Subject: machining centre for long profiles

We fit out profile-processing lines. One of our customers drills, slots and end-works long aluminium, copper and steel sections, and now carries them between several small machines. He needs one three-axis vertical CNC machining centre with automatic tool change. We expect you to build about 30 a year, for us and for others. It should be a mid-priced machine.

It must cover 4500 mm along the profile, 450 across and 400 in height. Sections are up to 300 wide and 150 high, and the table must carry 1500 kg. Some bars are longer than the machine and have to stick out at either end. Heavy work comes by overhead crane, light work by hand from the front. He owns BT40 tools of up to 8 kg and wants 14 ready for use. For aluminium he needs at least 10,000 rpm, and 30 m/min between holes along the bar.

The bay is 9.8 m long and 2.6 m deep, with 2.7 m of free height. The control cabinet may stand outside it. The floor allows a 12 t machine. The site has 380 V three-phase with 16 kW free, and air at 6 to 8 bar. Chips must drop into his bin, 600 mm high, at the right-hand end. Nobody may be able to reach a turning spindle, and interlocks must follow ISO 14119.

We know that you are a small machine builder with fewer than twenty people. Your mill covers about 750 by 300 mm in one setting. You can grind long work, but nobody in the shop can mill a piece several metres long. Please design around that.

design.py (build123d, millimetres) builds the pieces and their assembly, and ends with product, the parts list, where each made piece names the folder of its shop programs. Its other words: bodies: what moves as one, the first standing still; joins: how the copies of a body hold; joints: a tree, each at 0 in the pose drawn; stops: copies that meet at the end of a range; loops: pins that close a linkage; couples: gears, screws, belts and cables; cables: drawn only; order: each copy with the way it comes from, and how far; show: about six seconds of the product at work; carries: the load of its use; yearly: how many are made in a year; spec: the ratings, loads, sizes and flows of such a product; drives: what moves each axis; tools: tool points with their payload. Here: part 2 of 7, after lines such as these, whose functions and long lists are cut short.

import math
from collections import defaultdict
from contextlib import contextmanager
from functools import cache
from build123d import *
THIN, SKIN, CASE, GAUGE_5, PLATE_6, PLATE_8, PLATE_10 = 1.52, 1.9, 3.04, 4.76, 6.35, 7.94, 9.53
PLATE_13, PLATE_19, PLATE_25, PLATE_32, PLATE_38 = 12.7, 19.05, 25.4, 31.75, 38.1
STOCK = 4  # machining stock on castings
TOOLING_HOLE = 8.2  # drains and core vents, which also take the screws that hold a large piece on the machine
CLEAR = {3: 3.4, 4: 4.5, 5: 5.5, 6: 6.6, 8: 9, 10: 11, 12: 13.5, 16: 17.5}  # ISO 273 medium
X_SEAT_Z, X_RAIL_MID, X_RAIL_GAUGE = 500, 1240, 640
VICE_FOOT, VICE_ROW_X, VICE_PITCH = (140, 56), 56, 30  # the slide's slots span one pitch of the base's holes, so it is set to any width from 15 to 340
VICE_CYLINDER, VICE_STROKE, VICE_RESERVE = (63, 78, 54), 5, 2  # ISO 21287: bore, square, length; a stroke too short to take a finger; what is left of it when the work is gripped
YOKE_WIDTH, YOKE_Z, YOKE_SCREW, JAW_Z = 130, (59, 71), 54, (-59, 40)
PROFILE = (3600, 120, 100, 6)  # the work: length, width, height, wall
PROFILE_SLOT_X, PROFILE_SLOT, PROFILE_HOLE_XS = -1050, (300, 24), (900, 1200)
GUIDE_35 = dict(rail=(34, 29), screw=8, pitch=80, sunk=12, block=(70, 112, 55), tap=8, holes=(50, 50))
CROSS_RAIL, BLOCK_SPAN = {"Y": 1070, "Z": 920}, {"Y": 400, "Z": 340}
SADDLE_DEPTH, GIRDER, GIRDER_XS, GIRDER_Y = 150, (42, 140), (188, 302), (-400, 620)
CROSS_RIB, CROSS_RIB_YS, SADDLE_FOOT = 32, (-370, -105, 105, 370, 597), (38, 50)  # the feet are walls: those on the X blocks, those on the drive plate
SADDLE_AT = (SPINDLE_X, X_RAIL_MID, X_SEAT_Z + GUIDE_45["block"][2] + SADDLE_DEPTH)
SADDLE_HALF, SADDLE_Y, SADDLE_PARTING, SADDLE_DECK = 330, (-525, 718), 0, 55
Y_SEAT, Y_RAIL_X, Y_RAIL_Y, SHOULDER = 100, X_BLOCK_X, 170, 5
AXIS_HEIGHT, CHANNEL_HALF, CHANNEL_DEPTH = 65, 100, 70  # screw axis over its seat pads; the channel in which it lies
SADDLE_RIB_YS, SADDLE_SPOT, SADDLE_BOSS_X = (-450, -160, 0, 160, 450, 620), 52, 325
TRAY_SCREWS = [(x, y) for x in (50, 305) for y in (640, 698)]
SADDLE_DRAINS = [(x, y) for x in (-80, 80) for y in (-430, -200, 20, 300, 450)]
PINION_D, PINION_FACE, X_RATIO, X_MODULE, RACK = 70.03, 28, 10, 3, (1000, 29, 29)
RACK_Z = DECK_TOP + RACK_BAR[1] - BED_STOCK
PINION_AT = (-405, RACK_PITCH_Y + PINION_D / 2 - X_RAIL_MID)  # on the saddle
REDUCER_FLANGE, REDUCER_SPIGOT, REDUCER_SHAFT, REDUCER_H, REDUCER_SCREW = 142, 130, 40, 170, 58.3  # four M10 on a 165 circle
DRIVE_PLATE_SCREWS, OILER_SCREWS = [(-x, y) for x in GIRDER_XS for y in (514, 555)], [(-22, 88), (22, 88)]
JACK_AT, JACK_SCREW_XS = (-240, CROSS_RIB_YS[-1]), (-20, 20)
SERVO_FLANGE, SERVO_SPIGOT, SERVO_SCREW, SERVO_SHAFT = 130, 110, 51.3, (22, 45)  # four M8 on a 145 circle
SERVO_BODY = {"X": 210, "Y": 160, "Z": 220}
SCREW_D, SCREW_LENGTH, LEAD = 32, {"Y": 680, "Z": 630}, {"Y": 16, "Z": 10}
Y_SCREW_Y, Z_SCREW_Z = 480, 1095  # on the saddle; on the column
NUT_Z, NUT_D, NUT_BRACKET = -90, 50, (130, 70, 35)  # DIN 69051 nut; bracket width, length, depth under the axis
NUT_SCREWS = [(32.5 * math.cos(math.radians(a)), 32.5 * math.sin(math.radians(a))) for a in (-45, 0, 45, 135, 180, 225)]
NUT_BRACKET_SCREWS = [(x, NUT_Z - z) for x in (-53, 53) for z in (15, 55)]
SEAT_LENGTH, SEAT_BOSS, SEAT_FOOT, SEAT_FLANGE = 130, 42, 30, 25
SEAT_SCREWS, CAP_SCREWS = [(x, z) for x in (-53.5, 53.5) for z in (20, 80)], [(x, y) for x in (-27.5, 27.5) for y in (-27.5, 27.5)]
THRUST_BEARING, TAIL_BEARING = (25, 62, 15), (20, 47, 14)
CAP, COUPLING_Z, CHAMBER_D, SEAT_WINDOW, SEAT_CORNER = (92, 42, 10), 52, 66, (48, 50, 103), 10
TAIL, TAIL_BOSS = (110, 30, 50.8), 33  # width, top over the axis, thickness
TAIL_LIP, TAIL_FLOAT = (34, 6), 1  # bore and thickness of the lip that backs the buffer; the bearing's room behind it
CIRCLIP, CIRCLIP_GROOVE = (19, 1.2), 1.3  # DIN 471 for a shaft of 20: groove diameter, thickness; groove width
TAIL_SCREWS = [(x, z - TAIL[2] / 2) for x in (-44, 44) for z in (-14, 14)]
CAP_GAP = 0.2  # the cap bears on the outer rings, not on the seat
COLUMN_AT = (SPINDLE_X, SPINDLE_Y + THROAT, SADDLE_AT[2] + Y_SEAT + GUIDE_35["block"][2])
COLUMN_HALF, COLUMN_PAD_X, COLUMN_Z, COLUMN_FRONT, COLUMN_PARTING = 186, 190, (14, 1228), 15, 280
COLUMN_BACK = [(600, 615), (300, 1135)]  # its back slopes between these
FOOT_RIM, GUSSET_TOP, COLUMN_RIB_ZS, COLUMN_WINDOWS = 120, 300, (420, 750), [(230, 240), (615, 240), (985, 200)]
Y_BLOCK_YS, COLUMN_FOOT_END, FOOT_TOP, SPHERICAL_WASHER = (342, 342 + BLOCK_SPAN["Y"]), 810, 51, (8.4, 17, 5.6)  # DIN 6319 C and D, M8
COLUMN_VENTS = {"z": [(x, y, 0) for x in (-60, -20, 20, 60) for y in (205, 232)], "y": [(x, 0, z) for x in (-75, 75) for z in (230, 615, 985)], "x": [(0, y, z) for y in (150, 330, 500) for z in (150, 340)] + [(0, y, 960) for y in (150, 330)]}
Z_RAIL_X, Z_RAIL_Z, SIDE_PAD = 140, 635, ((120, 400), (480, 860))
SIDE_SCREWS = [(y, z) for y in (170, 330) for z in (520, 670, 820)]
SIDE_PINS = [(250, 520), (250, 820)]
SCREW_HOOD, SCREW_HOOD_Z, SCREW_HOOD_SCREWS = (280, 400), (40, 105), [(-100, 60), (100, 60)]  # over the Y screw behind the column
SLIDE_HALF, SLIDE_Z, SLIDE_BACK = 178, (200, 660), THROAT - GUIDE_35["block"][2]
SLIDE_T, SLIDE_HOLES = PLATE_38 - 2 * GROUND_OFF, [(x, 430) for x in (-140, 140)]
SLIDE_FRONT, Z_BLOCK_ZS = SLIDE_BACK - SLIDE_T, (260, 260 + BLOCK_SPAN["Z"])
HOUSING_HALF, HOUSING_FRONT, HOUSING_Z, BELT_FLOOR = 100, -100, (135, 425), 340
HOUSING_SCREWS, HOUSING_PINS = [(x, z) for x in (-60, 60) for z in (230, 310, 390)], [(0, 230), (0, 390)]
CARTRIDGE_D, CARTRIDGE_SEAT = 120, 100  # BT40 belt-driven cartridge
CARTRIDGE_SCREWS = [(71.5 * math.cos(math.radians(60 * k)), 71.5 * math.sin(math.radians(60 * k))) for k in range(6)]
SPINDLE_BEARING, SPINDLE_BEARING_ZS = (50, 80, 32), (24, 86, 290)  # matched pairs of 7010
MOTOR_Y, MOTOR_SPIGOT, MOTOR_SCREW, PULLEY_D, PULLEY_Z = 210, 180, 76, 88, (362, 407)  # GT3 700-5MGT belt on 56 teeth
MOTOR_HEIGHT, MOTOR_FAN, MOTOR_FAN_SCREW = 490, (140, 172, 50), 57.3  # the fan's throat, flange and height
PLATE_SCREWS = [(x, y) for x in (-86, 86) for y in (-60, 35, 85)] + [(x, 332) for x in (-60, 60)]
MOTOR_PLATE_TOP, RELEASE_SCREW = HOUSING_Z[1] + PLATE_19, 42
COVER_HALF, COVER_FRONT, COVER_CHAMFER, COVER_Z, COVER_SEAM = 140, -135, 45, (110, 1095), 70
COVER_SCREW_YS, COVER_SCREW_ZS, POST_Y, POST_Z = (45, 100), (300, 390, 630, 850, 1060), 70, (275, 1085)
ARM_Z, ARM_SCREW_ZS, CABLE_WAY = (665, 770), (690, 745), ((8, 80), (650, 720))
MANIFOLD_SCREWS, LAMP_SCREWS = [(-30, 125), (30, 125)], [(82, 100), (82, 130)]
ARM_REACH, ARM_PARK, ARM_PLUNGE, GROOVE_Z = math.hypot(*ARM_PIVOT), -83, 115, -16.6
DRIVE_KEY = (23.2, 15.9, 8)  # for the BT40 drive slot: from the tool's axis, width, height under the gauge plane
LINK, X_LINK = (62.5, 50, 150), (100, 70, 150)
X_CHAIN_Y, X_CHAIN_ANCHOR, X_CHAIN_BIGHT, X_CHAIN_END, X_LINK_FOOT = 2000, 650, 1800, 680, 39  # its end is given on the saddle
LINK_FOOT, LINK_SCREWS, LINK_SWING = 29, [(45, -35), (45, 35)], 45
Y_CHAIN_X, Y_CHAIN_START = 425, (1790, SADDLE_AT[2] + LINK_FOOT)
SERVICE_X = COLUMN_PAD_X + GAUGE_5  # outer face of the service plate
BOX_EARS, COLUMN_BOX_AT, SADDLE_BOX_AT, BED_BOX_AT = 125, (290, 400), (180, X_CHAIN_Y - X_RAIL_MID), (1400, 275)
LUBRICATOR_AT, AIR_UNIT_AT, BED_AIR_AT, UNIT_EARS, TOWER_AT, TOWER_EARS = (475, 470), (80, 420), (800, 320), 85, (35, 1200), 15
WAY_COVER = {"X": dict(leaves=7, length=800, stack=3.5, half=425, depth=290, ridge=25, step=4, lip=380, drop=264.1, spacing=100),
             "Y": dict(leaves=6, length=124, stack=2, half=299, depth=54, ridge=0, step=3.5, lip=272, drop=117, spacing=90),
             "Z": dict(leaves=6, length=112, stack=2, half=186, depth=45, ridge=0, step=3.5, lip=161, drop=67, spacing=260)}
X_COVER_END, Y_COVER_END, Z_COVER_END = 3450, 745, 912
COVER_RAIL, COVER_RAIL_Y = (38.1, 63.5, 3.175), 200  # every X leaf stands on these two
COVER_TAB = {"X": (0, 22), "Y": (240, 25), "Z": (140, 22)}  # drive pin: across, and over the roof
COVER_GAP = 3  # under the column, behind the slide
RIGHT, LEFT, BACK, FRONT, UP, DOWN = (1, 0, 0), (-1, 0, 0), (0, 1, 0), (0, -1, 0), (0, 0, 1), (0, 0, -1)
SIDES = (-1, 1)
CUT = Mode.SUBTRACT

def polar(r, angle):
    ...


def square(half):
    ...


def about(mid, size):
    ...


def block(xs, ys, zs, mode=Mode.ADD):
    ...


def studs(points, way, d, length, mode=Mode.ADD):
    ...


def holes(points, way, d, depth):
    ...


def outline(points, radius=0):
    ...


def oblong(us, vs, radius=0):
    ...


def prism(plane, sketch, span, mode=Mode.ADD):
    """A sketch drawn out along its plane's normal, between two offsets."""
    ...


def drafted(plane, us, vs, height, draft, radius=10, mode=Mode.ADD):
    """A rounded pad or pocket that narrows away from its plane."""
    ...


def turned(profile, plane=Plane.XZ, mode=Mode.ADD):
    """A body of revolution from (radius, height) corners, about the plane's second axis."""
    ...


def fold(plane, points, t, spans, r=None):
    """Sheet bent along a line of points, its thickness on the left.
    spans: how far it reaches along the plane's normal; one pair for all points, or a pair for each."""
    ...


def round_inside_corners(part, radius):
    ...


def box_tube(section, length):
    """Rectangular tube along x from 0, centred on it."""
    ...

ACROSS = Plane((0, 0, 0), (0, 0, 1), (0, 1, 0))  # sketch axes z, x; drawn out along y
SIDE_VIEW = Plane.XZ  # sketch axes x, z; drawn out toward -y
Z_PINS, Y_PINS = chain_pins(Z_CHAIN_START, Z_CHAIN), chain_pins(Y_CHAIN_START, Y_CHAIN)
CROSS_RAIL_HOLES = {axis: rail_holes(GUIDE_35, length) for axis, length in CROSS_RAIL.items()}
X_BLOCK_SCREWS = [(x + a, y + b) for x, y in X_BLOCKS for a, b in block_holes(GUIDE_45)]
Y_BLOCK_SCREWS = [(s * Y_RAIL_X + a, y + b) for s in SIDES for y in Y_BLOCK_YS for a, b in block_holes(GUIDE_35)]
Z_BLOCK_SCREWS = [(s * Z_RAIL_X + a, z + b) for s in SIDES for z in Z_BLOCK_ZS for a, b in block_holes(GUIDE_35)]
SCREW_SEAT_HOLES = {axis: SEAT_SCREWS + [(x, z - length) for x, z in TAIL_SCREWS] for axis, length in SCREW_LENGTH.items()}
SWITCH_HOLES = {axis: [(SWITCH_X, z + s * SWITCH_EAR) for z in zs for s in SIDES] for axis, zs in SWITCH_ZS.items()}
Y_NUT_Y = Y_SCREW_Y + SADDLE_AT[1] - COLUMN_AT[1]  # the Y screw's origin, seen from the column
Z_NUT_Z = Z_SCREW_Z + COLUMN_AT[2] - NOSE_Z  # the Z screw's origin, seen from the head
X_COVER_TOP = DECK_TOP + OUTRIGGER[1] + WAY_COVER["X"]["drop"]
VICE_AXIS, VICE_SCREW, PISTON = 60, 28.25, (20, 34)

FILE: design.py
@cache
def make_vice_post():
    """One carries the cylinder on the slide, one the fixed jaw on the base."""
    with BuildPart() as post:
        prism(SIDE_VIEW, oblong(about(0, 90), (0, 102)), about(0, PLATE_19))
        holes([(x, -PLATE_19, VICE_AXIS + z) for x, z in square(VICE_SCREW)], BACK, CLEAR[8], 2 * PLATE_19)
    return post.part


@cache
def make_soft_jaw():
    with BuildPart() as jaw:
        prism(SIDE_VIEW, oblong(about(0, 90), JAW_Z, 4), (0, PLATE_13))
        holes([(x, 0, z) for x, z in square(VICE_SCREW)], FRONT, 8, PLATE_13)
    return jaw.part


@cache
def make_moving_jaw():
    with BuildPart() as jaw:
        prism(SIDE_VIEW, oblong(about(0, YOKE_WIDTH), JAW_Z, 4), (-PLATE_13, 0))
        holes([(s * YOKE_SCREW, 0, 0) for s in SIDES], BACK, 8, PLATE_13)
    return jaw.part


@cache
def make_vice_foot():
    width, length = VICE_FOOT
    with BuildPart() as foot:
        with BuildSketch():
            with Locations((0, length / 2)):
                RectangleRounded(width, length, 4)
                with GridLocations(2 * VICE_ROW_X, 0, 2, 1):
                    SlotCenterToCenter(VICE_PITCH, CLEAR[10], rotation=90, mode=CUT)
        extrude(amount=PLATE_10)
    return foot.part


GUIDE_RODS = square(VICE_SCREW)[::3]


@cache
def make_vice_cylinder():
    """Its back is z = 0."""
    bore, side, length = VICE_CYLINDER
    with BuildPart() as cylinder:
        prism(Plane.XY, oblong(about(0, side), about(0, side), 8), (0, length))
        holes([(0, 0, PISTON[1] + VICE_RESERVE)], DOWN, bore, VICE_STROKE + PISTON[1] - PISTON[0])
        holes([(0, 0, PISTON[1])], UP, 16.1, length)
        holes([(x, y, length) for x, y in GUIDE_RODS], DOWN, 10.1, 35)
        holes([(x, y, 0) for x, y in square(VICE_SCREW)], UP, 8, 14)
    return cylinder.part


@cache
def make_vice_ram():
    """Piston, rod and yoke, with two guide rods."""
    r, side = VICE_CYLINDER[0] / 2 - 0.05, VICE_CYLINDER[1]
    with BuildPart() as ram:
        turned([(0, PISTON[0]), (r, PISTON[0]), (r, PISTON[1]), (8, PISTON[1]), (8, YOKE_Z[0]), (0, YOKE_Z[0])])
        prism(Plane.XY, oblong(about(0, YOKE_WIDTH), about(0, side), 8), YOKE_Z)
        studs([(x, y, YOKE_Z[0]) for x, y in GUIDE_RODS], DOWN, 10, 35)
        holes([(s * YOKE_SCREW, 0, YOKE_Z[0]) for s in SIDES], UP, CLEAR[8], YOKE_Z[1] - YOKE_Z[0])
    return ram.part


@cache
def make_profile():
    length, width, height, wall = PROFILE
    with BuildPart() as profile:
        box_tube((width, height, wall), length)
        with BuildSketch(Plane.XY.offset(height / 2)):
            with Locations((length / 2 + PROFILE_SLOT_X, 0)):
                SlotCenterToCenter(*PROFILE_SLOT)
            with Locations(*[(length / 2 + x, 0) for x in PROFILE_HOLE_XS]):
                Circle(PROFILE_SLOT[1] / 2)
        extrude(amount=-wall, mode=CUT)
    return profile.part


# ---------------------------------------------------------------- saddle and X drive

SEAT_PAD_Z = Y_SEAT - AXIS_HEIGHT
SCREW_PADS = {axis: [(-4, SEAT_LENGTH + 2), (-length - TAIL[2] - 6, 6 - length)] for axis, length in SCREW_LENGTH.items()}  # along the screw
SADDLE_TOP_PADS = [(about(0, 140), (Y_SCREW_Y + a, Y_SCREW_Y + b)) for a, b in SCREW_PADS["Y"]] + [(about(0, 140), (SADDLE_Y[0] + 2, SADDLE_Y[0] + 40))]
FOOT_SPAN = (GIRDER_XS[0] - 25, GIRDER_XS[1] + 24)
SADDLE_UNDER_PADS = [(sorted(s * x for x in FOOT_SPAN), about(y, SADDLE_FOOT[0])) for s in SIDES for y in sorted({y for _, y in X_BLOCK_SCREWS})]
SADDLE_UNDER_PADS += [(about(JACK_AT[0], 100), about(JACK_AT[1], SADDLE_FOOT[0]))] + [(about(-x, SADDLE_FOOT[1]), (470, 590)) for x in GIRDER_XS]
Y_RAIL_PAD = about(Y_RAIL_Y, CROSS_RAIL["Y"] + 16)
X_PIN_Z = X_COVER_TOP + COVER_TAB["X"][1] - SADDLE_AT[2]


def saddle_casting():
    floor = Y_SEAT - CHANNEL_DEPTH
    with BuildPart() as casting:
        parting, deck = Plane.XY.offset(SADDLE_PARTING), Plane.XY.offset(SADDLE_DECK - 1)
        drafted(parting, about(0, 2 * SADDLE_HALF), SADDLE_Y, SADDLE_DECK - SADDLE_PARTING, 2)
        prism(SIDE_VIEW, outline([(-CHANNEL_HALF, floor), (CHANNEL_HALF, floor), (CHANNEL_HALF + 3, SADDLE_DECK + 1), (-CHANNEL_HALF - 3, SADDLE_DECK + 1)], 0), (-SADDLE_Y[1], -SADDLE_Y[0]), CUT)
        for xs, ys in SADDLE_UNDER_PADS:
            drafted(parting, xs, ys, -SADDLE_DEPTH - STOCK, 1.5, 6)
        for y in CROSS_RIB_YS:
            drafted(parting, about(0, 2 * GIRDER_XS[1]), about(y, CROSS_RIB), 10 - GIRDER[1], 1.5, 4)
        for xs, ys in SADDLE_TOP_PADS:
            drafted(Plane.XY.offset(floor - 1), xs, ys, SEAT_PAD_Z + STOCK - floor + 1, 3, 6)
        for s in SIDES:
            for x in GIRDER_XS:
                drafted(parting, about(s * x, GIRDER[0]), GIRDER_Y, -GIRDER[1], 1.5, 6)
            drafted(deck, about(s * Y_RAIL_X, 57), Y_RAIL_PAD, Y_SEAT + SHOULDER + STOCK - SADDLE_DECK + 1, 2, 5)
            drafted(deck, (s * 304, s * 327), (SADDLE_Y[0] + 15, SADDLE_Y[1] - 15), 31, 2, 5)
            drafted(deck, (s * 305.5, s * (SADDLE_BOSS_X + 3)), about(0, 60), X_PIN_Z + 20 - SADDLE_DECK, 1, 4)
            for y in SADDLE_RIB_YS:
                drafted(deck, (s * 112, s * 316), about(y, 22), 26, 3, 4)
    return casting.part


@cache
def make_saddle():
    rail = GUIDE_35["rail"][0] / 2
    with BuildPart() as saddle:
        add(saddle_casting())
        block((-400, 400), SADDLE_Y, (-SADDLE_DEPTH - 20, -SADDLE_DEPTH), CUT)
        block((-80, 80), SADDLE_Y, (SEAT_PAD_Z, SADDLE_DECK), CUT)
        for s in SIDES:
            block(about(s * Y_RAIL_X, 70), SADDLE_Y, (Y_SEAT + SHOULDER, Y_SEAT + 20), CUT)
            block((s * (Y_RAIL_X - 35), s * (Y_RAIL_X + rail + 0.05)), SADDLE_Y, (Y_SEAT, Y_SEAT + 20), CUT)
            block((s * SADDLE_BOSS_X, s * 340), (-40, 40), (X_PIN_Z - 14, X_PIN_Z + 30), CUT)
            holes([(s * SADDLE_BOSS_X, 0, X_PIN_Z)], (-s, 0, 0), 8, 12)
            holes([(s * Y_RAIL_X, Y_RAIL_Y + y, Y_SEAT) for y in CROSS_RAIL_HOLES["Y"]], DOWN, 8, 16)
        holes([(x, y, -SADDLE_DEPTH) for x, y in X_BLOCK_SCREWS], UP, CLEAR[12], SADDLE_DEPTH + SADDLE_DECK)
        holes([(x, y, SADDLE_SPOT) for x, y in X_BLOCK_SCREWS], UP, 20, SADDLE_DECK - SADDLE_SPOT)
        holes([(x, Y_SCREW_Y + y, SEAT_PAD_Z) for x, y in SCREW_SEAT_HOLES["Y"]], DOWN, 10, 18)
        holes([(-x, Y_SCREW_Y + y, Y_SEAT - CHANNEL_DEPTH) for x, y in SWITCH_HOLES["Y"]], DOWN, 4, 10)
        holes([(s * WAY_COVER["Y"]["spacing"] / 2, Y_COVER_END - 14 - X_RAIL_MID, SEAT_PAD_Z) for s in SIDES], DOWN, 6, 12)
        holes([(x, y, -SADDLE_DEPTH) for x, y in DRIVE_PLATE_SCREWS], UP, 12, 24)
        holes([(x, y, 0) for x, y in SADDLE_DRAINS], UP, TOOLING_HOLE, SADDLE_DECK)
        holes([(SADDLE_BOX_AT[0], SADDLE_BOX_AT[1] - BOX_EARS, 0)], UP, 6, 12)
        holes([(x, y, 0) for x, y in TRAY_SCREWS] + [(JACK_AT[0] + a, JACK_AT[1], -SADDLE_DEPTH) for a in JACK_SCREW_XS], UP, 8, 16)
    return saddle.part


DRIVE_PLATE_Y = (440, 575, 628)  # its front, the edge that the jack screw pushes, its back


@cache
def make_drive_plate():
    with BuildPart() as plate:
        prism(Plane.XY, outline([(-490, DRIVE_PLATE_Y[0]), (-155, DRIVE_PLATE_Y[0]), (-155, DRIVE_PLATE_Y[1]), (-290, DRIVE_PLATE_Y[1]), (-335, DRIVE_PLATE_Y[2]), (-490, DRIVE_PLATE_Y[2])], 8), (-PLATE_19, 0))
        holes([(*PINION_AT, 0)], DOWN, REDUCER_SPIGOT, PLATE_19)
        holes([(PINION_AT[0] + x, PINION_AT[1] + y, 0) for x, y in OILER_SCREWS], DOWN, 6, PLATE_19)
        holes([(PINION_AT[0] + x, PINION_AT[1] + y, 0) for x, y in square(REDUCER_SCREW)], DOWN, CLEAR[10], PLATE_19)
        with BuildSketch():
            with Locations(*DRIVE_PLATE_SCREWS):
                SlotCenterToCenter(5, CLEAR[12], rotation=90)
        extrude(amount=-PLATE_19, mode=CUT)
    return plate.part


@cache
def make_jack_block():
    with BuildPart() as jack:
        block(about(0, 64), about(0, PLATE_19), (-PLATE_19, 0))
        holes([(x, 0, 0) for x in JACK_SCREW_XS], DOWN, CLEAR[8], PLATE_19)
        holes([(0, -PLATE_19, -PLATE_19 / 2)], BACK, 8, 2 * PLATE_19)
    return jack.part


@cache
def make_reducer():
    """Planetary reducer with taper roller output bearings; its output flange is z = 0."""
    spigot, bore = REDUCER_SPIGOT / 2 - 0.05, REDUCER_SHAFT / 2 + 2.55
    with BuildPart() as case:
        prism(Plane.XY, oblong(about(0, REDUCER_FLANGE), about(0, REDUCER_FLANGE), 10), (0, 18))
        turned([(0, -15), (spigot, -15), (spigot, 0), (68, 0), (68, REDUCER_H - 20), (0, REDUCER_H - 20)])
        prism(Plane.XY, oblong(about(0, REDUCER_FLANGE), about(0, REDUCER_FLANGE), 10), (REDUCER_H - 20, REDUCER_H))
        turned([(0, -15), (bore, -15), (bore, 60), (52.05, 60), (52.05, 110.1), (22.05, 110.1), (22.05, REDUCER_H - 6), (55.05, REDUCER_H - 6), (55.05, REDUCER_H), (0, REDUCER_H)], mode=CUT)
        holes([(x, y, 0) for x, y in square(REDUCER_SCREW)], UP, 10, 18)
        holes([(x, y, REDUCER_H) for x, y in square(SERVO_SCREW)], DOWN, 8, 18)
    return case.part


PINION_Z = RACK_Z + (RACK[2] - PINION_FACE) / 2 - SADDLE_AT[2] + SADDLE_DEPTH


@cache
def make_reducer_output():
    """Planet carrier and keyed output shaft."""
    r, hub = REDUCER_SHAFT / 2, PINION_Z + PINION_FACE
    with BuildPart() as carrier:
        turned([(0, PINION_Z), (r, PINION_Z), (r, hub), (r + 4, hub), (r + 4, -15.1), (r + 2.5, -15.1), (r + 2.5, 60.1), (52, 60.1), (52, 110), (10.2, 110), (10.2, 84), (0, 84)])
        block((0, r + 3), about(0, 12), (PINION_Z, hub))
        holes([(0, 0, PINION_Z)], UP, 10, 22)  # DIN 332 centre hole
    return carrier.part


@cache
def make_reducer_input():
    """Sun gear with the keyed hub for the motor's shaft."""
    with BuildPart() as sun:
        turned([(0, 84.2), (10, 84.2), (10, 110.2), (22, 110.2), (22, REDUCER_H - 8), (0, REDUCER_H - 8)])
        holes([(0, 0, REDUCER_H)], DOWN, SERVO_SHAFT[0], SERVO_SHAFT[1] + 1)
        block((0, 13.6), about(0, 6.04), (REDUCER_H - SERVO_SHAFT[1] - 1, REDUCER_H), CUT)
    return sun.part


@cache
def make_pinion():
    """Drawn to the pitch circle."""
    bore, r = REDUCER_SHAFT / 2 - 0.01, PINION_D / 2 - 0.1
    with BuildPart() as pinion:
        turned([(bore, 0), (r - 1, 0), (r, 1), (r, PINION_FACE - 1), (r - 1, PINION_FACE), (bore, PINION_FACE)])
        block((0, bore + 3.3), about(0, 12.04), (0, PINION_FACE), CUT)
    return pinion.part


@cache
def make_pinion_oiler():
    """Hangs under the drive plate; its felt wipes and oils the pinion's teeth."""
    with BuildPart() as oiler:
        block(about(0, 60), (70, 98), (-PLATE_19 - 5, -PLATE_19))
        block(about(0, 24), (70, 80), (PINION_Z, -PLATE_19))
        block(about(0, 24), (PINION_D / 2 + 1, 70), (PINION_Z, PINION_Z + PINION_FACE))
        holes([(x, y, -PLATE_19) for x, y in OILER_SCREWS], DOWN, CLEAR[6], 5)
    return oiler.part


@cache
def make_servo(axis):
    """130 flange on z = 0, the shaft toward -z; power and encoder sockets on +y."""
    length, half = SERVO_BODY[axis], SERVO_FLANGE / 2
    with BuildPart() as servo:
        prism(Plane.XY, oblong((-half, half), (-half, half), 10), (0, 12))
        prism(Plane.XY, outline([(x * a, y * b) for x, y, flip in ((1, 1, 0), (-1, 1, 1), (-1, -1, 0), (1, -1, 1)) for a, b in ((half - 1, 24), (24, half - 1))[::1 - 2 * flip]]), (12, length))
        studs([(0, 0, 0)], DOWN, SERVO_SPIGOT - 0.04, 5)
        studs([(0, 0, length)], UP, 96, 40)  # encoder
        studs([(0, 40, length - 30), (0, 40, length + 20)], BACK, 28, 48)
        holes([(0, 0, 25)], UP, 64.2, length - 50)
        holes([(0, 0, -5)], UP, SERVO_SHAFT[0] + 0.1, length + 25)
        holes([(x, y, 0) for x, y in square(SERVO_SCREW)], UP, CLEAR[8], 12)
    return servo.part


@cache
def make_servo_rotor(axis):
    length, (d, out) = SERVO_BODY[axis], SERVO_SHAFT
    with BuildPart() as rotor:
        studs([(0, 0, -out)], UP, d, out + length + 19)
        studs([(0, 0, 25.1)], UP, 64, length - 50.2)
        block((0, 13.5), about(0, 6), (2 - out, -12))  # key
    return rotor.part


# ---------------------------------------------------------------- ball screw sets

@cache
def make_ball_screw(axis):
    with BuildPart() as screw:
        r, end = SCREW_D / 2, -SCREW_LENGTH[axis] - TAIL_LIP[1] - TAIL_FLOAT
        root, groove = CIRCLIP[0] / 2, end - TAIL_BEARING[2]
        turned([(0, end - 20), (9.5, end - 20), (10, end - 19.5), (10, groove - CIRCLIP_GROOVE), (root, groove - CIRCLIP_GROOVE), (root, groove), (10, groove),
                (10, end), (r - 2, end), (r, end + 2), (r, -2), (r - 0.5, 0), (12.5, 0), (12.5, 44), (10, 44), (10, 77), (9.5, 78), (0, 78)])
    return screw.part


@cache
def make_circlip():
    with BuildPart() as clip:
        with BuildSketch():
            with Locations((-0.6, 0)):
                Circle(11.5)
            add(oblong((8, 13.5), about(0, 11), 1.5))
            Circle(CIRCLIP[0] / 2, mode=CUT)
            add(oblong((0, 14), about(0, 3)), mode=CUT)
            with Locations(*[(11.3, s * 3.4) for s in SIDES]):
                Circle(1, mode=CUT)
        extrude(amount=CIRCLIP[1])
    return clip.part


@cache
def make_ball_nut():
    with BuildPart() as nut:
        turned([(SCREW_D / 2 + 0.05, -76), (NUT_D / 2 - 0.02, -76), (NUT_D / 2 - 0.02, 0), (40, 0), (40, 14), (SCREW_D / 2 + 0.05, 14)])
        block(about(0, 80), about(0, 62), (-76, 14), Mode.INTERSECT)
        holes([(x, y, 0) for x, y in NUT_SCREWS], UP, CLEAR[8], 14)
    return nut.part


CARRIAGE = GUIDE_35["block"][2]


@cache
def make_nut_bracket():
    width, length, under = NUT_BRACKET
    with BuildPart() as bracket:
        block(about(0, width), (-under, CARRIAGE), (NUT_Z - length, NUT_Z))
        for s in SIDES:
            block((s * SEAT_BOSS, s * width), (-under, CARRIAGE - SEAT_FOOT), (NUT_Z - length, NUT_Z), CUT)
        holes([(0, 0, NUT_Z)], DOWN, NUT_D, length)
        holes([(x, y, NUT_Z) for x, y in NUT_SCREWS], DOWN, 8, 18)
        holes([(x, CARRIAGE, z) for x, z in NUT_BRACKET_SCREWS], FRONT, CLEAR[10], SEAT_FOOT)
    return bracket.part


@cache
def make_motor_seat():
    """Holds the thrust bearings and carries the servo."""
    half, pair = SERVO_FLANGE / 2, 2 * THRUST_BEARING[2]
    with BuildPart() as seat:
        block((-half, half), (-half, half), (0, SEAT_LENGTH))
        neck = (0, SEAT_LENGTH - SEAT_FLANGE)
        block((-half, half), (SEAT_BOSS + 5, half), neck, CUT)
        for s in SIDES:
            prism(Plane.YZ, oblong((SEAT_FOOT - half, 2 * half), (-half, neck[1]), SEAT_CORNER), sorted((s * SEAT_BOSS, s * half)), CUT)
        holes([(0, 0, 0)], UP, THRUST_BEARING[1], pair)
        holes([(0, 0, 0)], UP, 50, 45)
        holes([(0, 0, 45)], UP, CHAMBER_D, SEAT_LENGTH)
        holes([(0, 0, SEAT_LENGTH)], DOWN, SERVO_SPIGOT, 6)
        prism(ACROSS, oblong(SEAT_WINDOW[1:], about(0, SEAT_WINDOW[0]), 8), (20, half), CUT)
        holes([(x, -half, z) for x, z in SEAT_SCREWS], BACK, CLEAR[10], SEAT_FOOT)
        holes([(x, y, 0) for x, y in CAP_SCREWS], UP, 6, 14)
        holes([(x, y, SEAT_LENGTH) for x, y in square(SERVO_SCREW)], DOWN, 8, 15)
    return seat.part


@cache
def make_tail_seat():
    width, top, thick = TAIL
    with BuildPart() as seat:
        block(about(0, width), (-AXIS_HEIGHT, top), (-thick, 0))
        for s in SIDES:
            block((s * TAIL_BOSS, s * width), (SEAT_FOOT - AXIS_HEIGHT, top), (-thick, 0), CUT)
        holes([(0, 0, 0)], DOWN, *TAIL_LIP)
        holes([(0, 0, -thick)], UP, TAIL_BEARING[1], thick - TAIL_LIP[1])
        holes([(x, -AXIS_HEIGHT, z) for x, z in TAIL_SCREWS], BACK, CLEAR[10], SEAT_FOOT)
    return seat.part


@cache
def make_bearing_cap():
    outside, bore, thick = CAP
    with BuildPart() as cap:
        turned([(bore / 2, 0), (THRUST_BEARING[1] / 2 - 2, 0), (THRUST_BEARING[1] / 2, -CAP_GAP), (outside / 2, -CAP_GAP), (outside / 2, 1 - thick), (outside / 2 - 1, -thick), (bore / 2, -thick)])
        holes([(x, y, 0) for x, y in CAP_SCREWS], DOWN, CLEAR[6], thick)
    return cap.part


COUPLING_SCREWS = (9, 43)


@cache
def make_coupling():
    """Disc coupling with two slit clamp hubs, 20 to 22; the clamp screws come from +y."""
    with BuildPart() as coupling:
        turned([(10, 0), (27, 0), (27, 20), (24, 20), (24, 32), (27, 32), (27, 58), (11, 58), (11, 31), (10, 31)])
        for z in ((0, 19), (33, 58)):
            block((0, 28), about(0, 1.5), z, CUT)
        block((0, 13.6), about(0, 6.04), (31, 58), CUT)
        holes([(18, 0.75, z) for z in COUPLING_SCREWS], BACK, CLEAR[5], 30)
        holes([(18, 8, z) for z in COUPLING_SCREWS], BACK, 9.5, 30)
        holes([(18, -0.75, z) for z in COUPLING_SCREWS], FRONT, 5, 12)
    return coupling.part


# ---------------------------------------------------------------- column

COLUMN_SEAT_PADS = [(about(0, 140), (Z_SCREW_Z + a, min(Z_SCREW_Z + b, COLUMN_Z[1] - 6))) for a, b in SCREW_PADS["Z"]]
Z_RAIL_PAD = about(Z_RAIL_Z, CROSS_RAIL["Z"] + 16)
FOOT_X, NUT_PAD, BLOCK_SHOULDER = (166, 295), (about(0, 150), 550), Y_RAIL_X - GUIDE_35["block"][0] / 2 - 0.05


def column_section(y):
    """Sketch axes x, z at that y; drawn out toward the front."""
    return SIDE_VIEW.offset(-y)


def column_cavity():
    """The room that the core leaves: three cells between two ribs, each with a window in the back."""
    (low_y, low_z), (high_y, high_z) = COLUMN_BACK
    with BuildPart() as cavity:
        prism(Plane.XY, outline([(-160, 45), (-122, 45), (-122, 100), (122, 100), (122, 45), (160, 45), (160, low_y - 25), (-160, low_y - 25)], 12), (48, 1195))
        prism(Plane.YZ, outline([(low_y - 25, low_z - 7), (high_y - 25, high_z - 7), (high_y - 45, 1200), (700, 1200), (700, low_z - 7)]), (-200, 200), CUT)
        for z in COLUMN_RIB_ZS:
            block((-200, 200), (0, 700), about(z, 22), CUT)
            studs([(0, 250, z - 12)], UP, 170, 24)
        for z, height in COLUMN_WINDOWS:
            drafted(column_section(200), about(0, 210), about(z, height), 140 - low_y, 1, 22)
    return cavity.part


def column_solid():
    """The casting before it is cored. It parts across y, and its walls lean 1 degree from there; cores leave its top and the flanks of its feet square."""
    parting, (low_y, low_z), (high_y, high_z) = column_section(COLUMN_PARTING), *COLUMN_BACK
    with BuildPart() as casting:
        for end in (COLUMN_FRONT, low_y):
            drafted(parting, about(0, 2 * COLUMN_HALF), (COLUMN_Z[0], 1250), COLUMN_PARTING - end, 1, 11 - abs(COLUMN_PARTING - end) * math.tan(math.radians(1)))
        prism(Plane.YZ, outline([(low_y, low_z), (high_y, high_z), (high_y - 10, 1250), (700, 1250), (700, low_z)]), (-200, 200), CUT)
        prism(Plane.XY, outline([(-CHANNEL_HALF, CHANNEL_DEPTH), (CHANNEL_HALF, CHANNEL_DEPTH), (CHANNEL_HALF + 4, 0), (-CHANNEL_HALF - 4, 0)]), (0, 1250), CUT)
        for xs, zs in COLUMN_SEAT_PADS:
            drafted(column_section(CHANNEL_DEPTH + 1), xs, zs, CHANNEL_DEPTH + 1 - AXIS_HEIGHT + STOCK, 3, 6)
        for s in SIDES:
            drafted(column_section(COLUMN_FRONT + 1), about(s * Z_RAIL_X, 57), Z_RAIL_PAD, COLUMN_FRONT + 1 + SHOULDER + STOCK, 2, 5)
            drafted(parting, (s * FOOT_X[0], s * (FOOT_X[1] + 15)), (-STOCK - 8.5, FOOT_TOP), COLUMN_PARTING - COLUMN_FOOT_END, 1, 3)
            drafted(parting, (s * (FOOT_X[1] - 24), s * (FOOT_X[1] + 15)), (20, FOOT_RIM), COLUMN_PARTING - COLUMN_FOOT_END, 1, 3)
            drafted(parting, (s * 148, s * (COLUMN_HALF - 1)), (COLUMN_Z[0] + 2, GUSSET_TOP), COLUMN_PARTING - COLUMN_FOOT_END, 1, 3)
            for end in SIDE_PAD[0]:
                drafted(parting, (s * 168, s * (COLUMN_PAD_X + STOCK + 1.4)), SIDE_PAD[1], COLUMN_PARTING - end, 1, 6 - abs(COLUMN_PARTING - end) * math.tan(math.radians(1)))
        drafted(parting, NUT_PAD[0], (-STOCK - 5, 40), COLUMN_PARTING - NUT_PAD[1], 1, 3)
        block(about(0, 2 * FOOT_X[1]), (-50, COLUMN_FOOT_END + 50), (-50, COLUMN_Z[1]), Mode.INTERSECT)
    return casting.part


@cache
def make_column():
    rail = GUIDE_35["rail"][0] / 2
    with BuildPart() as column:
        add(column_solid())
        add(column_cavity(), mode=CUT)
        block((-100, 100), (0, COLUMN_FOOT_END), (-30, 0), CUT)
        block((-400, 400), (-30, -SHOULDER), (0, 1240), CUT)
        block((-80, 80), (0, AXIS_HEIGHT), (0, 1240), CUT)
        for s in SIDES:
            block((s * (Z_RAIL_X - 35), s * (Z_RAIL_X + rail + 0.05)), (-30, 0), (0, 1240), CUT)
            block((s * COLUMN_PAD_X, s * 220), (0, 700), (400, 900), CUT)
            block((s * BLOCK_SHOULDER, s * 400), (0, COLUMN_FOOT_END), (-30, 0), CUT)
            holes([(s * Z_RAIL_X, 0, Z_RAIL_Z + z) for z in CROSS_RAIL_HOLES["Z"]], BACK, 8, 16)
            holes([(s * COLUMN_PAD_X, y, z) for y, z in SIDE_SCREWS], (-s, 0, 0), 12, 31)
        holes([(-COLUMN_PAD_X, y, z) for y, z in SIDE_PINS], RIGHT, 10, 18)
        holes([(x, y, 0) for x, y in Y_BLOCK_SCREWS], UP, CLEAR[8], 60)
        for axis, way in (("x", RIGHT), ("y", BACK), ("z", UP)):
            holes([Vector(p) - Vector(way) * 200 for p in COLUMN_VENTS[axis]], way, TOOLING_HOLE, 1500)
        holes([(x, Y_NUT_Y + y, 0) for x, y in NUT_BRACKET_SCREWS], UP, 10, 18)
        holes([(x, AXIS_HEIGHT, Z_SCREW_Z + z) for x, z in SCREW_SEAT_HOLES["Z"]], BACK, 10, 18)
        holes([(-x, CHANNEL_DEPTH, Z_SCREW_Z + z) for x, z in SWITCH_HOLES["Z"]], BACK, 4, 10)
        holes([(s * WAY_COVER["Z"]["spacing"] / 2, COLUMN_FRONT, Z_COVER_END - 14 - COLUMN_AT[2]) for s in SIDES], BACK, 6, 12)
        holes([(-COVER_TAB["Y"][0], COLUMN_PARTING, COVER_TAB["Y"][1] - COVER_GAP)], BACK, 8, 12)
        holes([(x, COLUMN_BACK[0][0], z) for x, z in SCREW_HOOD_SCREWS], FRONT, 6, 14)
    return column.part


@cache
def make_screw_hood():
    (width, length), (low, high), y = SCREW_HOOD, SCREW_HOOD_Z, COLUMN_BACK[0][0]
    with BuildPart() as hood:
        fold(Plane.YZ, [(y + length, high), (y, high), (y, low)], CASE, about(0, width))
        holes([(x, y, z) for x, z in SCREW_HOOD_SCREWS], BACK, CLEAR[6], CASE)
    return hood.part


def foot_top(y):
    return FOOT_TOP - (y - COLUMN_PARTING) * math.tan(math.radians(1))


@cache
def make_spherical_washer():
    """Washer and seat as one, the seat leaning with the draft of the column's foot."""
    bore, outside, height = SPHERICAL_WASHER
    with BuildPart() as washer:
        turned([(bore / 2, -1), (outside / 2, -1), (outside / 2, height), (bore / 2, height)])
        split(bisect_by=Plane.XY.rotated((-1, 0, 0)))
    return washer.part


def on_column(y, z):
    return y - COLUMN_AT[1], z - COLUMN_AT[2]


Z_WING_Y, Z_WING_Z = on_column(Z_PINS[0][0] - LINK_FOOT, Z_PINS[0][1])
Y_WING_Y, Y_WING_Z = on_column(Y_PINS[-1][0], Y_PINS[-1][1] + LINK_FOOT)


@cache
def make_service_plate():
    """On the column's right side: carries both chains, the junction box, the lubricator, the air unit and the signal tower."""
    with BuildPart() as plate:
        prism(Plane.YZ, outline([(10, 300), (260, 120), (520, 120), (520, 600), (380, 860), (62, 860), (62, 1245), (10, 1245)], 8), (COLUMN_PAD_X, SERVICE_X))
        holes([(COLUMN_PAD_X, y, z) for y, z in SIDE_SCREWS if z > 600], RIGHT, CLEAR[12], GAUGE_5)
        holes([(COLUMN_PAD_X, y, z) for y, z in SERVICE_HOLES], RIGHT, 6, GAUGE_5)
    return plate.part


SERVICE_HOLES = [(COLUMN_BOX_AT[0] + s * BOX_EARS, COLUMN_BOX_AT[1]) for s in SIDES] + [(y, z + s * ears) for (y, z), ears in ((TOWER_AT, TOWER_EARS), (LUBRICATOR_AT, UNIT_EARS), (AIR_UNIT_AT, UNIT_EARS)) for s in SIDES]

@cache
def make_chain_wing(chain_x):
    """A shelf for a chain's end, on z = 0; the chain's pin lies over y = 0."""
    with BuildPart() as wing:
        prism(Plane.XY, outline([(SERVICE_X, -10), (chain_x + 75, 15), (chain_x + 75, 75), (SERVICE_X, 100)]), (0, PLATE_6))
        holes([(chain_x + x, y, 0) for y, x in LINK_SCREWS], UP, 6, PLATE_6)
    return wing.part


@cache
def make_saddle_tray():
    """Under the saddle's right rear corner: carries the junction box and the ends of the X and Y chains."""
    y0 = Y_PINS[0][0] - X_RAIL_MID
    with BuildPart() as tray:
        prism(Plane.XY, outline([(20, 622), (SADDLE_HALF, 622), (SADDLE_HALF, 490), (Y_CHAIN_X + 80, 490), (X_CHAIN_END, 680), (X_CHAIN_END, 840), (300, 900), (20, 900)], 10), (-GAUGE_5, 0))
        holes([(x, y, 0) for x, y in TRAY_SCREWS], DOWN, CLEAR[8], GAUGE_5)
        holes([(X_CHAIN_END - x, SADDLE_BOX_AT[1] + y, 0) for x, y in LINK_SCREWS], DOWN, CLEAR[6], GAUGE_5)
        holes([(Y_CHAIN_X + x, y0 - y, 0) for y, x in LINK_SCREWS], DOWN, CLEAR[6], GAUGE_5)
        for s, d in zip(SIDES, (CLEAR[6], 6)):
            holes([(SADDLE_BOX_AT[0], SADDLE_BOX_AT[1] + s * BOX_EARS, 0)], DOWN, d, GAUGE_5)
    return tray.part


@cache
def make_lubricator():
    """On z = 0, upright along x."""
    with BuildPart() as pump:
        block(about(0, 190), about(0, 50), (0, 3))
        prism(Plane.YZ, oblong(about(0, 90), (3, 150), 14), (-72, 45))
        prism(Plane.YZ, oblong(about(0, 96), (3, 154), 8), (45, 72))
        holes([(s * UNIT_EARS, 0, 0) for s in SIDES], UP, CLEAR[6], 3)
    return pump.part


@cache
def make_air_unit():
    """Filter, regulator and valves on one rail, on z = 0, upright along x."""
    with BuildPart() as unit:
        block(about(0, 190), about(0, 110), (0, 3))
        block((10, 50), about(0, 110), (3, 55))
        studs([(-65, s * 28, 29) for s in SIDES], RIGHT, 42, 75)
        holes([(s * UNIT_EARS, 0, 0) for s in SIDES], UP, CLEAR[6], 3)
    return unit.part


@cache
def make_pressure_switch():
    """On the air unit's manifold, whose plug also carries its contact."""
    with BuildPart() as switch:
        studs([(30, 0, 55)], UP, 17, 8)
        block(about(30, 30), about(0, 30), (63, 88))
    return switch.part


@cache
def make_signal_tower():
    """Its wall foot lies on z = 0; it stands along x."""
    with BuildPart() as tower:
        block((-26, 45), about(0, 40), (0, 4))
        block((30, 45), about(0, 40), (4, 55))
        turned([(0, 45), (11, 45), (11, 150), (27, 160), (27, 320), (29, 320), (29, 345), (0, 345)], Plane((0, 0, 35), (0, 1, 0), (0, 0, -1)))
        holes([(s * TOWER_EARS, 0, 0) for s in SIDES], UP, CLEAR[6], 4)
    return tower.part


# ---------------------------------------------------------------- energy chains and way covers

def link_cheeks(outer, xs, link=LINK):
    """A pair of side cheeks, round about the first x."""
    _, height, width = link
    for s in SIDES:
        span = sorted((s * (width / 2 - 4), s * width / 2) if outer else (s * (width / 2 - 8.2), s * (width / 2 - 4.2)))
        block(xs, span, about(0, height))
        studs([(xs[0], span[0], 0)], BACK, height, 4)
        if outer:
            holes([(xs[0], span[0], 0)], BACK, 16.2, 4)
        else:
            studs([(xs[0], s * (width / 2 - 4.2), 0)], (0, s, 0), 16, 5)


@cache
def make_chain_link():
    pitch, height, width = LINK
    with BuildPart() as link:
        link_cheeks(True, (0, pitch / 2))
        link_cheeks(False, (pitch, pitch / 2))
        block(about(pitch / 2, 8), about(0, width), about(0, height - 14))
        block(about(pitch / 2, 8), about(0, width - 16.4), about(0, height), CUT)
        for s in SIDES:
            block(about(pitch / 2, 38), about(0, width - 17), (s * (height / 2 - 3), s * height / 2))
            block((pitch / 2, pitch / 2 + 19), about(0, width - 16), (s * (height / 2 - 3), s * height / 2))
    return link.part


@cache
def make_chain_end(outer, reach=0, link=LINK, foot=LINK_FOOT):
    """End bracket, its pin on the origin and its foot under +x; the outer kind takes a link's pins."""
    with BuildPart() as end:
        link_cheeks(outer, (0, reach + 62), link)
        block((reach + 32, reach + 62), about(0, link[2] - (0 if outer else 8.4)), (-foot, 5 - foot))
        holes([(reach + x, y, -foot) for x, y in LINK_SCREWS], UP, CLEAR[6], 10)
    return end.part


def leaf_section(cover, inset):
    half, depth, ridge = cover["half"] - inset, cover["depth"] - inset, cover["ridge"]
    roof = [(half, -ridge - inset), (0, -inset), (-half, -ridge - inset)] if ridge else [(half, -inset), (-half, -inset)]
    return outline([(-half, -depth), (half, -depth), *roof])


@cache
def make_cover_leaf(axis, k):
    """Leaf 0 is pinned to the carriage at x = 0; the last one is the fixed one. Each has a wiper at its far end and a slider at its near end."""
    cover, wall = WAY_COVER[axis], 1.5
    length, step, inset = cover["length"], cover["step"], k * cover["step"]
    band, last = min(15, length / 25), k == cover["leaves"] - 1
    with BuildPart() as leaf:
        prism(Plane.YZ, leaf_section(cover, inset), (-length, 0))
        if k:
            prism(Plane.YZ, leaf_section(cover, inset - step + wall + 0.1), (-band, 0))
        prism(Plane.YZ, leaf_section(cover, inset + wall), (-length + (2 if last else band), 0), CUT)
        if not last:
            prism(Plane.YZ, leaf_section(cover, inset + step - 0.1), (-length, 0), CUT)
        block((-length, 0), about(0, 2 * cover["lip"]), (-cover["depth"] - 1, -cover["depth"] + inset + step + 1), CUT)
        if last:
            width = cover["spacing"] + 30
            block((-length, 0), about(0, 2 * cover["lip"]), (-cover["drop"] - cover["depth"], -cover["drop"]), CUT)
            block((-length, 2 - length), about(0, width), (-cover["drop"], -inset - 4))
            block((-length - 25, 2 - length), about(0, width), (-cover["drop"], 3 - cover["drop"]))
            holes([(-length - 14, s * cover["spacing"] / 2, -cover["drop"]) for s in SIDES], UP, CLEAR[6], 3)
        if axis == "X":  # a bulkhead, and two legs whose shoes slide on the cover rails
            prism(Plane.YZ, leaf_section(cover, inset) & oblong(about(0, 2 * cover["half"]), (-110, 0)), (-3, 0))
            for s in SIDES:
                block((-3, 0), about(s * COVER_RAIL_Y, 60), (0.05 - cover["drop"], -100))
                if last:
                    prism(SIDE_VIEW, outline([(-length, -inset - 12), (-length, -cover["drop"]), (-length - 25, -cover["drop"]), (-length - 25, -150)]), about(s * (width / 2 - 1.5), 3))
        if not k:
            across, high = COVER_TAB[axis]
            reach = SADDLE_HALF + 1 - SADDLE_BOSS_X - 0.2 if axis == "X" else 0
            block((-4, 0), about(across, 24), (-1.2, high + 11))
            block((-4, reach), about(across, 24), (high - 11, high + 11))
            holes([(-4, across, high)], RIGHT, 10.1, 4 + reach)
    return leaf.part


@cache
def make_cover_pin(grip):
    """Shoulder screw, ISO 7379, 10 with M8; its shoulder ends on z = 0."""
    with BuildPart() as pin:
        turned([(0, -10), (4, -10), (4, 0), (5, 0), (5, grip), (8, grip), (8, grip + 7), (0, grip + 7)])
        with BuildSketch(Plane.XY.offset(grip + 7)):
            RegularPolygon(2.5, 6, major_radius=False)
        extrude(amount=-4, mode=CUT)
    return pin.part


# ---------------------------------------------------------------- head

@cache
def make_z_slide():
    with BuildPart() as slide:
        prism(SIDE_VIEW, oblong(about(0, 2 * SLIDE_HALF), SLIDE_Z, 8), (-SLIDE_BACK, -SLIDE_FRONT))
        holes([(x, SLIDE_FRONT, z) for x, z in Z_BLOCK_SCREWS], BACK, CLEAR[8], SLIDE_T)
        holes([(x, SLIDE_FRONT, z) for x, z in Z_BLOCK_SCREWS], BACK, 15, 9.5)
        holes([(x, SLIDE_BACK, z) for x, z in HOUSING_SCREWS], FRONT, CLEAR[12], SLIDE_T)
        holes([(x, SLIDE_BACK, z) for x, z in HOUSING_SCREWS], FRONT, 20, 13.5)
        holes([(x, SLIDE_BACK, z) for x, z in HOUSING_PINS], FRONT, 10, SLIDE_T)
        holes([(x, SLIDE_BACK, z) for x, z in SLIDE_HOLES], FRONT, TOOLING_HOLE, SLIDE_T)
        holes([(x, SLIDE_BACK, Z_NUT_Z + z) for x, z in NUT_BRACKET_SCREWS], FRONT, 10, 18)
        holes([(-COVER_TAB["Z"][0], SLIDE_BACK + COVER_GAP - COVER_TAB["Z"][1], SLIDE_Z[0])], UP, 8, 12)
    return slide.part


def housing_casting():
    """Parts at its underside. The belt room, the pocket under the motor and the bore draw upward."""
    low, high = HOUSING_Z[0] - STOCK, HOUSING_Z[1] + STOCK
    with BuildPart() as casting:
        drafted(Plane.XY.offset(low), about(0, 2 * HOUSING_HALF + 8), (HOUSING_FRONT - 4, SLIDE_FRONT + STOCK + 5.2), high - low, 1, 8)
        drafted(Plane.XY.offset(high), about(0, 148), (-76, 308), BELT_FLOOR - high, 2, 30, CUT)
        drafted(Plane.XY.offset(BELT_FLOOR), about(0, 138), (100, 302), HOUSING_Z[0] + 30 - BELT_FLOOR, 2, 24, CUT)
        seat_top = HOUSING_Z[0] + CARTRIDGE_SEAT
        turned([(0, low), (CARTRIDGE_D / 2 - 7, low), (CARTRIDGE_D / 2 - STOCK, seat_top), (CARTRIDGE_D / 2 + 4, seat_top), (CARTRIDGE_D / 2 + 8, BELT_FLOOR), (0, BELT_FLOOR)], mode=CUT)
        round_inside_corners(casting.solid(), 2)
    return casting.part


@cache
def make_head_housing():
    low, high = HOUSING_Z
    with BuildPart() as housing:
        add(housing_casting())
        block((-120, 120), (-120, 400), HOUSING_Z, Mode.INTERSECT)
        block((-120, 120), (SLIDE_FRONT, 400), (SLIDE_Z[0] - 2, high), CUT)
        holes([(0, 0, low)], UP, CARTRIDGE_D, CARTRIDGE_SEAT)
        holes([(x, y, low) for x, y in CARTRIDGE_SCREWS], UP, 10, 22)
        holes([(x, y, low) for x, y in MANIFOLD_SCREWS + LAMP_SCREWS], UP, 6, 12)
        holes([(x, y, high) for x, y in PLATE_SCREWS], DOWN, 10, 22)
        holes([(x, SLIDE_FRONT, z) for x, z in HOUSING_SCREWS], FRONT, 12, 24)
        holes([(x, SLIDE_FRONT, z) for x, z in HOUSING_PINS], FRONT, 10, 18)
    return housing.part


@cache
def make_motor_plate():
    """Its slots set the belt's tension."""
    with BuildPart() as plate:
        prism(Plane.XY, oblong(about(0, 220), (HOUSING_FRONT + 5, SLIDE_FRONT - 5), 12), (0, PLATE_19))
        holes([(0, MOTOR_Y, 0)], UP, MOTOR_SPIGOT, PLATE_19)
        holes([(0, 0, 0)], UP, 44, PLATE_19)
        holes([(x, MOTOR_Y + y, 0) for x, y in square(MOTOR_SCREW)], UP, 12, PLATE_19)
        holes([(x, y, 0) for x, y in square(RELEASE_SCREW)], UP, 10, PLATE_19)
        with BuildSketch():
            with Locations(*PLATE_SCREWS):
                SlotCenterToCenter(4, CLEAR[10], rotation=90)
        extrude(amount=PLATE_19, mode=CUT)
    return plate.part


@cache
def make_spindle_cartridge():
    r, flange, outer = CARTRIDGE_D / 2 - 0.01, HOUSING_Z[0], SPINDLE_BEARING[1] / 2
    with BuildPart() as cartridge:
        turned([(44.7, 8), (r - 3, 8), (r, 11), (r, flange - 25), (82.5, flange - 25), (82.5, flange), (r, flange), (r, 335), (r - 1, 336), (33, 336), (33, 322), (outer, 322), (outer, 290), (36, 290),
                (36, 118), (outer, 118), (outer, 102), (outer, 86), (36, 86), (36, 56), (outer, 56), (outer, 24), (36, 24), (36, 20), (44.7, 20)])
        holes([(x, y, flange) for x, y in CARTRIDGE_SCREWS], DOWN, CLEAR[10], 25)
    return cartridge.part


TAPER = [(22.225, 0), (12.69, 65.4)]  # BT40, 7:24
STUD_NECK = (88, 94)


@cache
def make_spindle_shaft():
    with BuildPart() as shaft:
        turned([TAPER[0], (44.45, 0), (44.45, 19.5), (29.5, 19.5), (29.5, 24), (25, 24), (25, 350), (28, 350), (28, PULLEY_Z[0]), (22.5, PULLEY_Z[0]), (22.5, 421), (10.05, 421), (10.05, 400), (17.5, 400),
                (17.5, 150), (15, 150), (15, 68), (TAPER[1][0], 68), TAPER[1]])
        block((21, 25.5), about(0, 10), (PULLEY_Z[0], PULLEY_Z[1] - 3))  # key
        for s in SIDES:
            block((s * DRIVE_KEY[0], s * 40), about(0, DRIVE_KEY[1]), (-DRIVE_KEY[2], 0))  # BT40 drive keys
    return shaft.part


@cache
def make_drawbar():
    """With its four gripper jaws."""
    with BuildPart() as drawbar:
        turned([(7.1, STUD_NECK[1] - 4), (9, STUD_NECK[1] - 4), (9, 140), (0, 140), (0, 104), (7.7, 104), (7.7, STUD_NECK[1]), (7.1, STUD_NECK[1])])
        for angle in (0, 90):
            with Locations(Location((0, 0, 96), (0, 0, angle))):
                Box(20, 1.5, 16, mode=CUT)
        turned([(0, 140), (10, 140), (10, 390), (17.4, 390), (17.4, 400), (10, 400), (10, 440), (0, 440)])
    return drawbar.part


@cache
def make_disc_springs():
    with BuildPart() as stack:
        turned([(10.1 + 1.5 * (k % 2), 150 + 6 * k) for k in range(41)] + [(17.3 - 1.5 * (k % 2), 150 + 6 * k) for k in range(40, -1, -1)])
    return stack.part


@cache
def make_tool_holder():
    """BT40 collet chuck with its pull stud; the gauge plane is z = 0."""
    with BuildPart() as holder:
        turned([(0, 100), (5.5, 100), (7.5, 97), (7.5, STUD_NECK[1]), (5, STUD_NECK[1]), (5, 72), (11.5, 70), (11.5, TAPER[1][1]), TAPER[1], TAPER[0], (TAPER[0][0], -2), (31.5, -2), (31.5, GROOVE_Z + 7), (26.5, GROOVE_Z + 7),
                (26.5, GROOVE_Z - 7), (31.5, GROOVE_Z - 7), (31.5, -27), (20, -27), (20, -48), (25, -48), (25, -70), (0, -70)])
        studs([(0, 0, -70)], DOWN, 16, 45)  # end mill
        for s in SIDES:
            block((s * 22.6, s * 40), about(0, 16.1), (-27, 0), CUT)
    return holder.part


@cache
def make_pulley(bore):
    width = PULLEY_Z[1] - PULLEY_Z[0]
    with BuildPart() as pulley:
        turned([(bore / 2, 0), (PULLEY_D / 2 + 4, 0), (PULLEY_D / 2 + 4, 1.5), (PULLEY_D / 2, 1.5), (PULLEY_D / 2, width), (bore / 2, width)])
        block((0, bore / 2 + 3.3), about(0, 10.04), (0, width), CUT)
        with BuildSketch(Plane.XY.offset(1.5)):
            with PolarLocations(PULLEY_D / 2 - 0.6, 56):
                Circle(1.5)
        extrude(amount=width, mode=CUT)
    return pulley.part


@cache
def make_spindle_belt():
    with BuildPart() as belt:
        with BuildSketch():
            with Locations((0, MOTOR_Y / 2)):
                SlotCenterToCenter(MOTOR_Y, PULLEY_D + 4, rotation=90)
                SlotCenterToCenter(MOTOR_Y, PULLEY_D + 0.1, rotation=90, mode=CUT)
        extrude(amount=40)
    return belt.part


@cache
def make_spindle_motor():
    """Flange on z = 0, terminal box on -y; air is drawn up four ducts to the cowl on top."""
    with BuildPart() as motor:
        prism(Plane.XY, oblong(about(0, 204), about(0, 204), 14), (0, 15))
        prism(Plane.XY, outline([(100, 30), (30, 100), (-30, 100), (-100, 30), (-100, -30), (-30, -100), (30, -100), (100, -30)]), (15, 380))
        studs([(0, 0, 380)], UP, 176, MOTOR_HEIGHT - 380)
        studs([(0, 0, 0)], DOWN, MOTOR_SPIGOT - 0.1, 5)
        block(about(0, 100), (-150, -60), (385, 480))
        holes([(0, 0, MOTOR_HEIGHT)], DOWN, MOTOR_FAN[0], MOTOR_HEIGHT - 385)
        holes([(x, y, MOTOR_HEIGHT) for x, y in square(MOTOR_FAN_SCREW)], DOWN, 4, 10)
        for angle in (0, 90, 180, 270):
            holes([(*polar(72, angle), 25)], UP, 24, 385)
            holes([(*polar(72, angle), 40)], (*polar(1, angle), 0), 20, 30)
        holes([(0, 0, 45)], UP, 110.2, 290)
        holes([(0, 0, -5)], UP, 32.1, 375)
        holes([(x, y, 0) for x, y in square(MOTOR_SCREW)], UP, CLEAR[12], 15)
    return motor.part


@cache
def make_spindle_fan():
    throat, flange, height = MOTOR_FAN
    with BuildPart() as fan:
        turned([(throat / 2, 0), (flange / 2, 0), (flange / 2, 6), (throat / 2 + 5, 6), (throat / 2 + 5, height), (throat / 2, height)])
        studs([(0, 0, 8)], UP, 60, height - 8)
        for angle in (0, 45, 90, 135):
            with Locations(Location((0, 0, height - 2), (0, 0, angle))):
                Box(throat + 4, 4, 4)
        for k in range(5):
            with Locations(Location((0, 0, 25), (0, 0, 72 * k)) * Location((47, 0, 0), (30, 0, 0))):
                Box(40, 36, 1.5)
        holes([(x, y, 0) for x, y in square(MOTOR_FAN_SCREW)], UP, CLEAR[4], 6)
    return fan.part


@cache
def make_spindle_motor_rotor():
    low = PULLEY_Z[0] - MOTOR_PLATE_TOP
    with BuildPart() as rotor:
        studs([(0, 0, low)], UP, 32, 369 - low)
        studs([(0, 0, 45.1)], UP, 110, 289.8)
        block((0, 19), about(0, 10), (low + 2, low + 42))  # key
        studs([(0, 0, -5.1)], DOWN, 36, MOTOR_PLATE_TOP - PULLEY_Z[1] - 5.1)
        holes([(0, 0, low)], UP, 10, 22)  # DIN 332 centre hole
    return rotor.part


@cache
def make_release_cylinder():
    """Air-over-oil cylinder; its ram stands 5 over the drawbar."""
    with BuildPart() as cylinder:
        prism(Plane.XY, oblong(about(0, 108), about(0, 108), 10), (0, 16))
        turned([(0, 16), (36, 16), (36, 110), (50, 125), (50, 320), (0, 320)])
        studs([(0, -66, 200)], UP, 36, 90)  # oil cup
        holes([(0, 0, 130)], UP, 90, 175)
        holes([(0, 0, 0)], UP, 30.1, 130)
        holes([(x, y, 0) for x, y in square(RELEASE_SCREW)], UP, CLEAR[10], 16)
    return cylinder.part


@cache
def make_release_ram():
    with BuildPart() as ram:
        turned([(0, 1), (15, 1), (15, 280), (44.95, 280), (44.95, 305), (0, 305)])
    return ram.part


RELEASE_SWITCH_ZS = (298, 285)  # tool clamped, tool released


@cache
def make_release_switch():
    """On the release cylinder's barrel; it senses the piston."""
    with BuildPart() as switch:
        block((50, 62), about(0, 24), about(0, 10))
    return switch.part


@cache
def make_coolant_nozzles():
    """A manifold under the housing with three jointed hoses that reach down beside the spindle."""
    y = MANIFOLD_SCREWS[0][1]
    with BuildPart() as nozzles:
        block((-42, 70), about(y, 28), (HOUSING_Z[0] - 25, HOUSING_Z[0]))
        holes([(x, y, HOUSING_Z[0]) for x, y in MANIFOLD_SCREWS], DOWN, CLEAR[6], 25)
        for x, tip in ((-12, (-8, 70, 25)), (12, (40, 66, 25)), (55, (75, 25, 20))):
            root, knee = Vector(x, y, HOUSING_Z[0] - 25), Vector(x, y, 65)
            studs([root], DOWN, 15, root.Z - knee.Z)
            with Locations(knee):
                Sphere(9.5)
            studs([knee], Vector(tip) - knee, 13, (Vector(tip) - knee).length)
    return nozzles.part


@cache
def make_work_lamp():
    x, (y0, y1) = LAMP_SCREWS[0][0], [p[1] for p in LAMP_SCREWS]
    with BuildPart() as lamp:
        block((x - 10, 128), (y0 - 12, y1 + 12), (HOUSING_Z[0] - 4, HOUSING_Z[0]))
        block((112, 128), (60, y0), (HOUSING_Z[0] - 4, HOUSING_Z[0] + 30))
        studs([(120, 72, HOUSING_Z[0] + 24)], RIGHT, 14, 50)
        studs([(178, 92, 215)], (0, -0.6, -0.8), 62, 115)
        holes([(x, y, HOUSING_Z[0]) for x, y in LAMP_SCREWS], DOWN, CLEAR[6], 4)
    return lamp.part


POST_X = COVER_HALF - THIN


@cache
def make_cover_post():
    with BuildPart() as post:
        block(about(0, PLATE_6), about(POST_Y + 2.5, 101.6), POST_Z)
        holes([(-PLATE_6, y, z) for y in COVER_SCREW_YS for z in COVER_SCREW_ZS] + [(-PLATE_6, COVER_SCREW_YS[1], z) for z in ARM_SCREW_ZS], RIGHT, 5, 2 * PLATE_6)
    return post.part


POST_FOOT_SCREWS = [(x, y) for x, y in PLATE_SCREWS if x > 0 and 0 < y < 100]


@cache
def make_post_foot():
    """Centred between its two screws."""
    (x, y0), (_, y1) = POST_FOOT_SCREWS
    with BuildPart() as foot:
        prism(Plane.XY, oblong((x - 16, POST_X - PLATE_6), about(0, y1 - y0 + 32)), (0, PLATE_6))
        holes([(x, s * (y1 - y0) / 2, 0) for s in SIDES], UP, CLEAR[10], PLATE_6)
    return foot.part
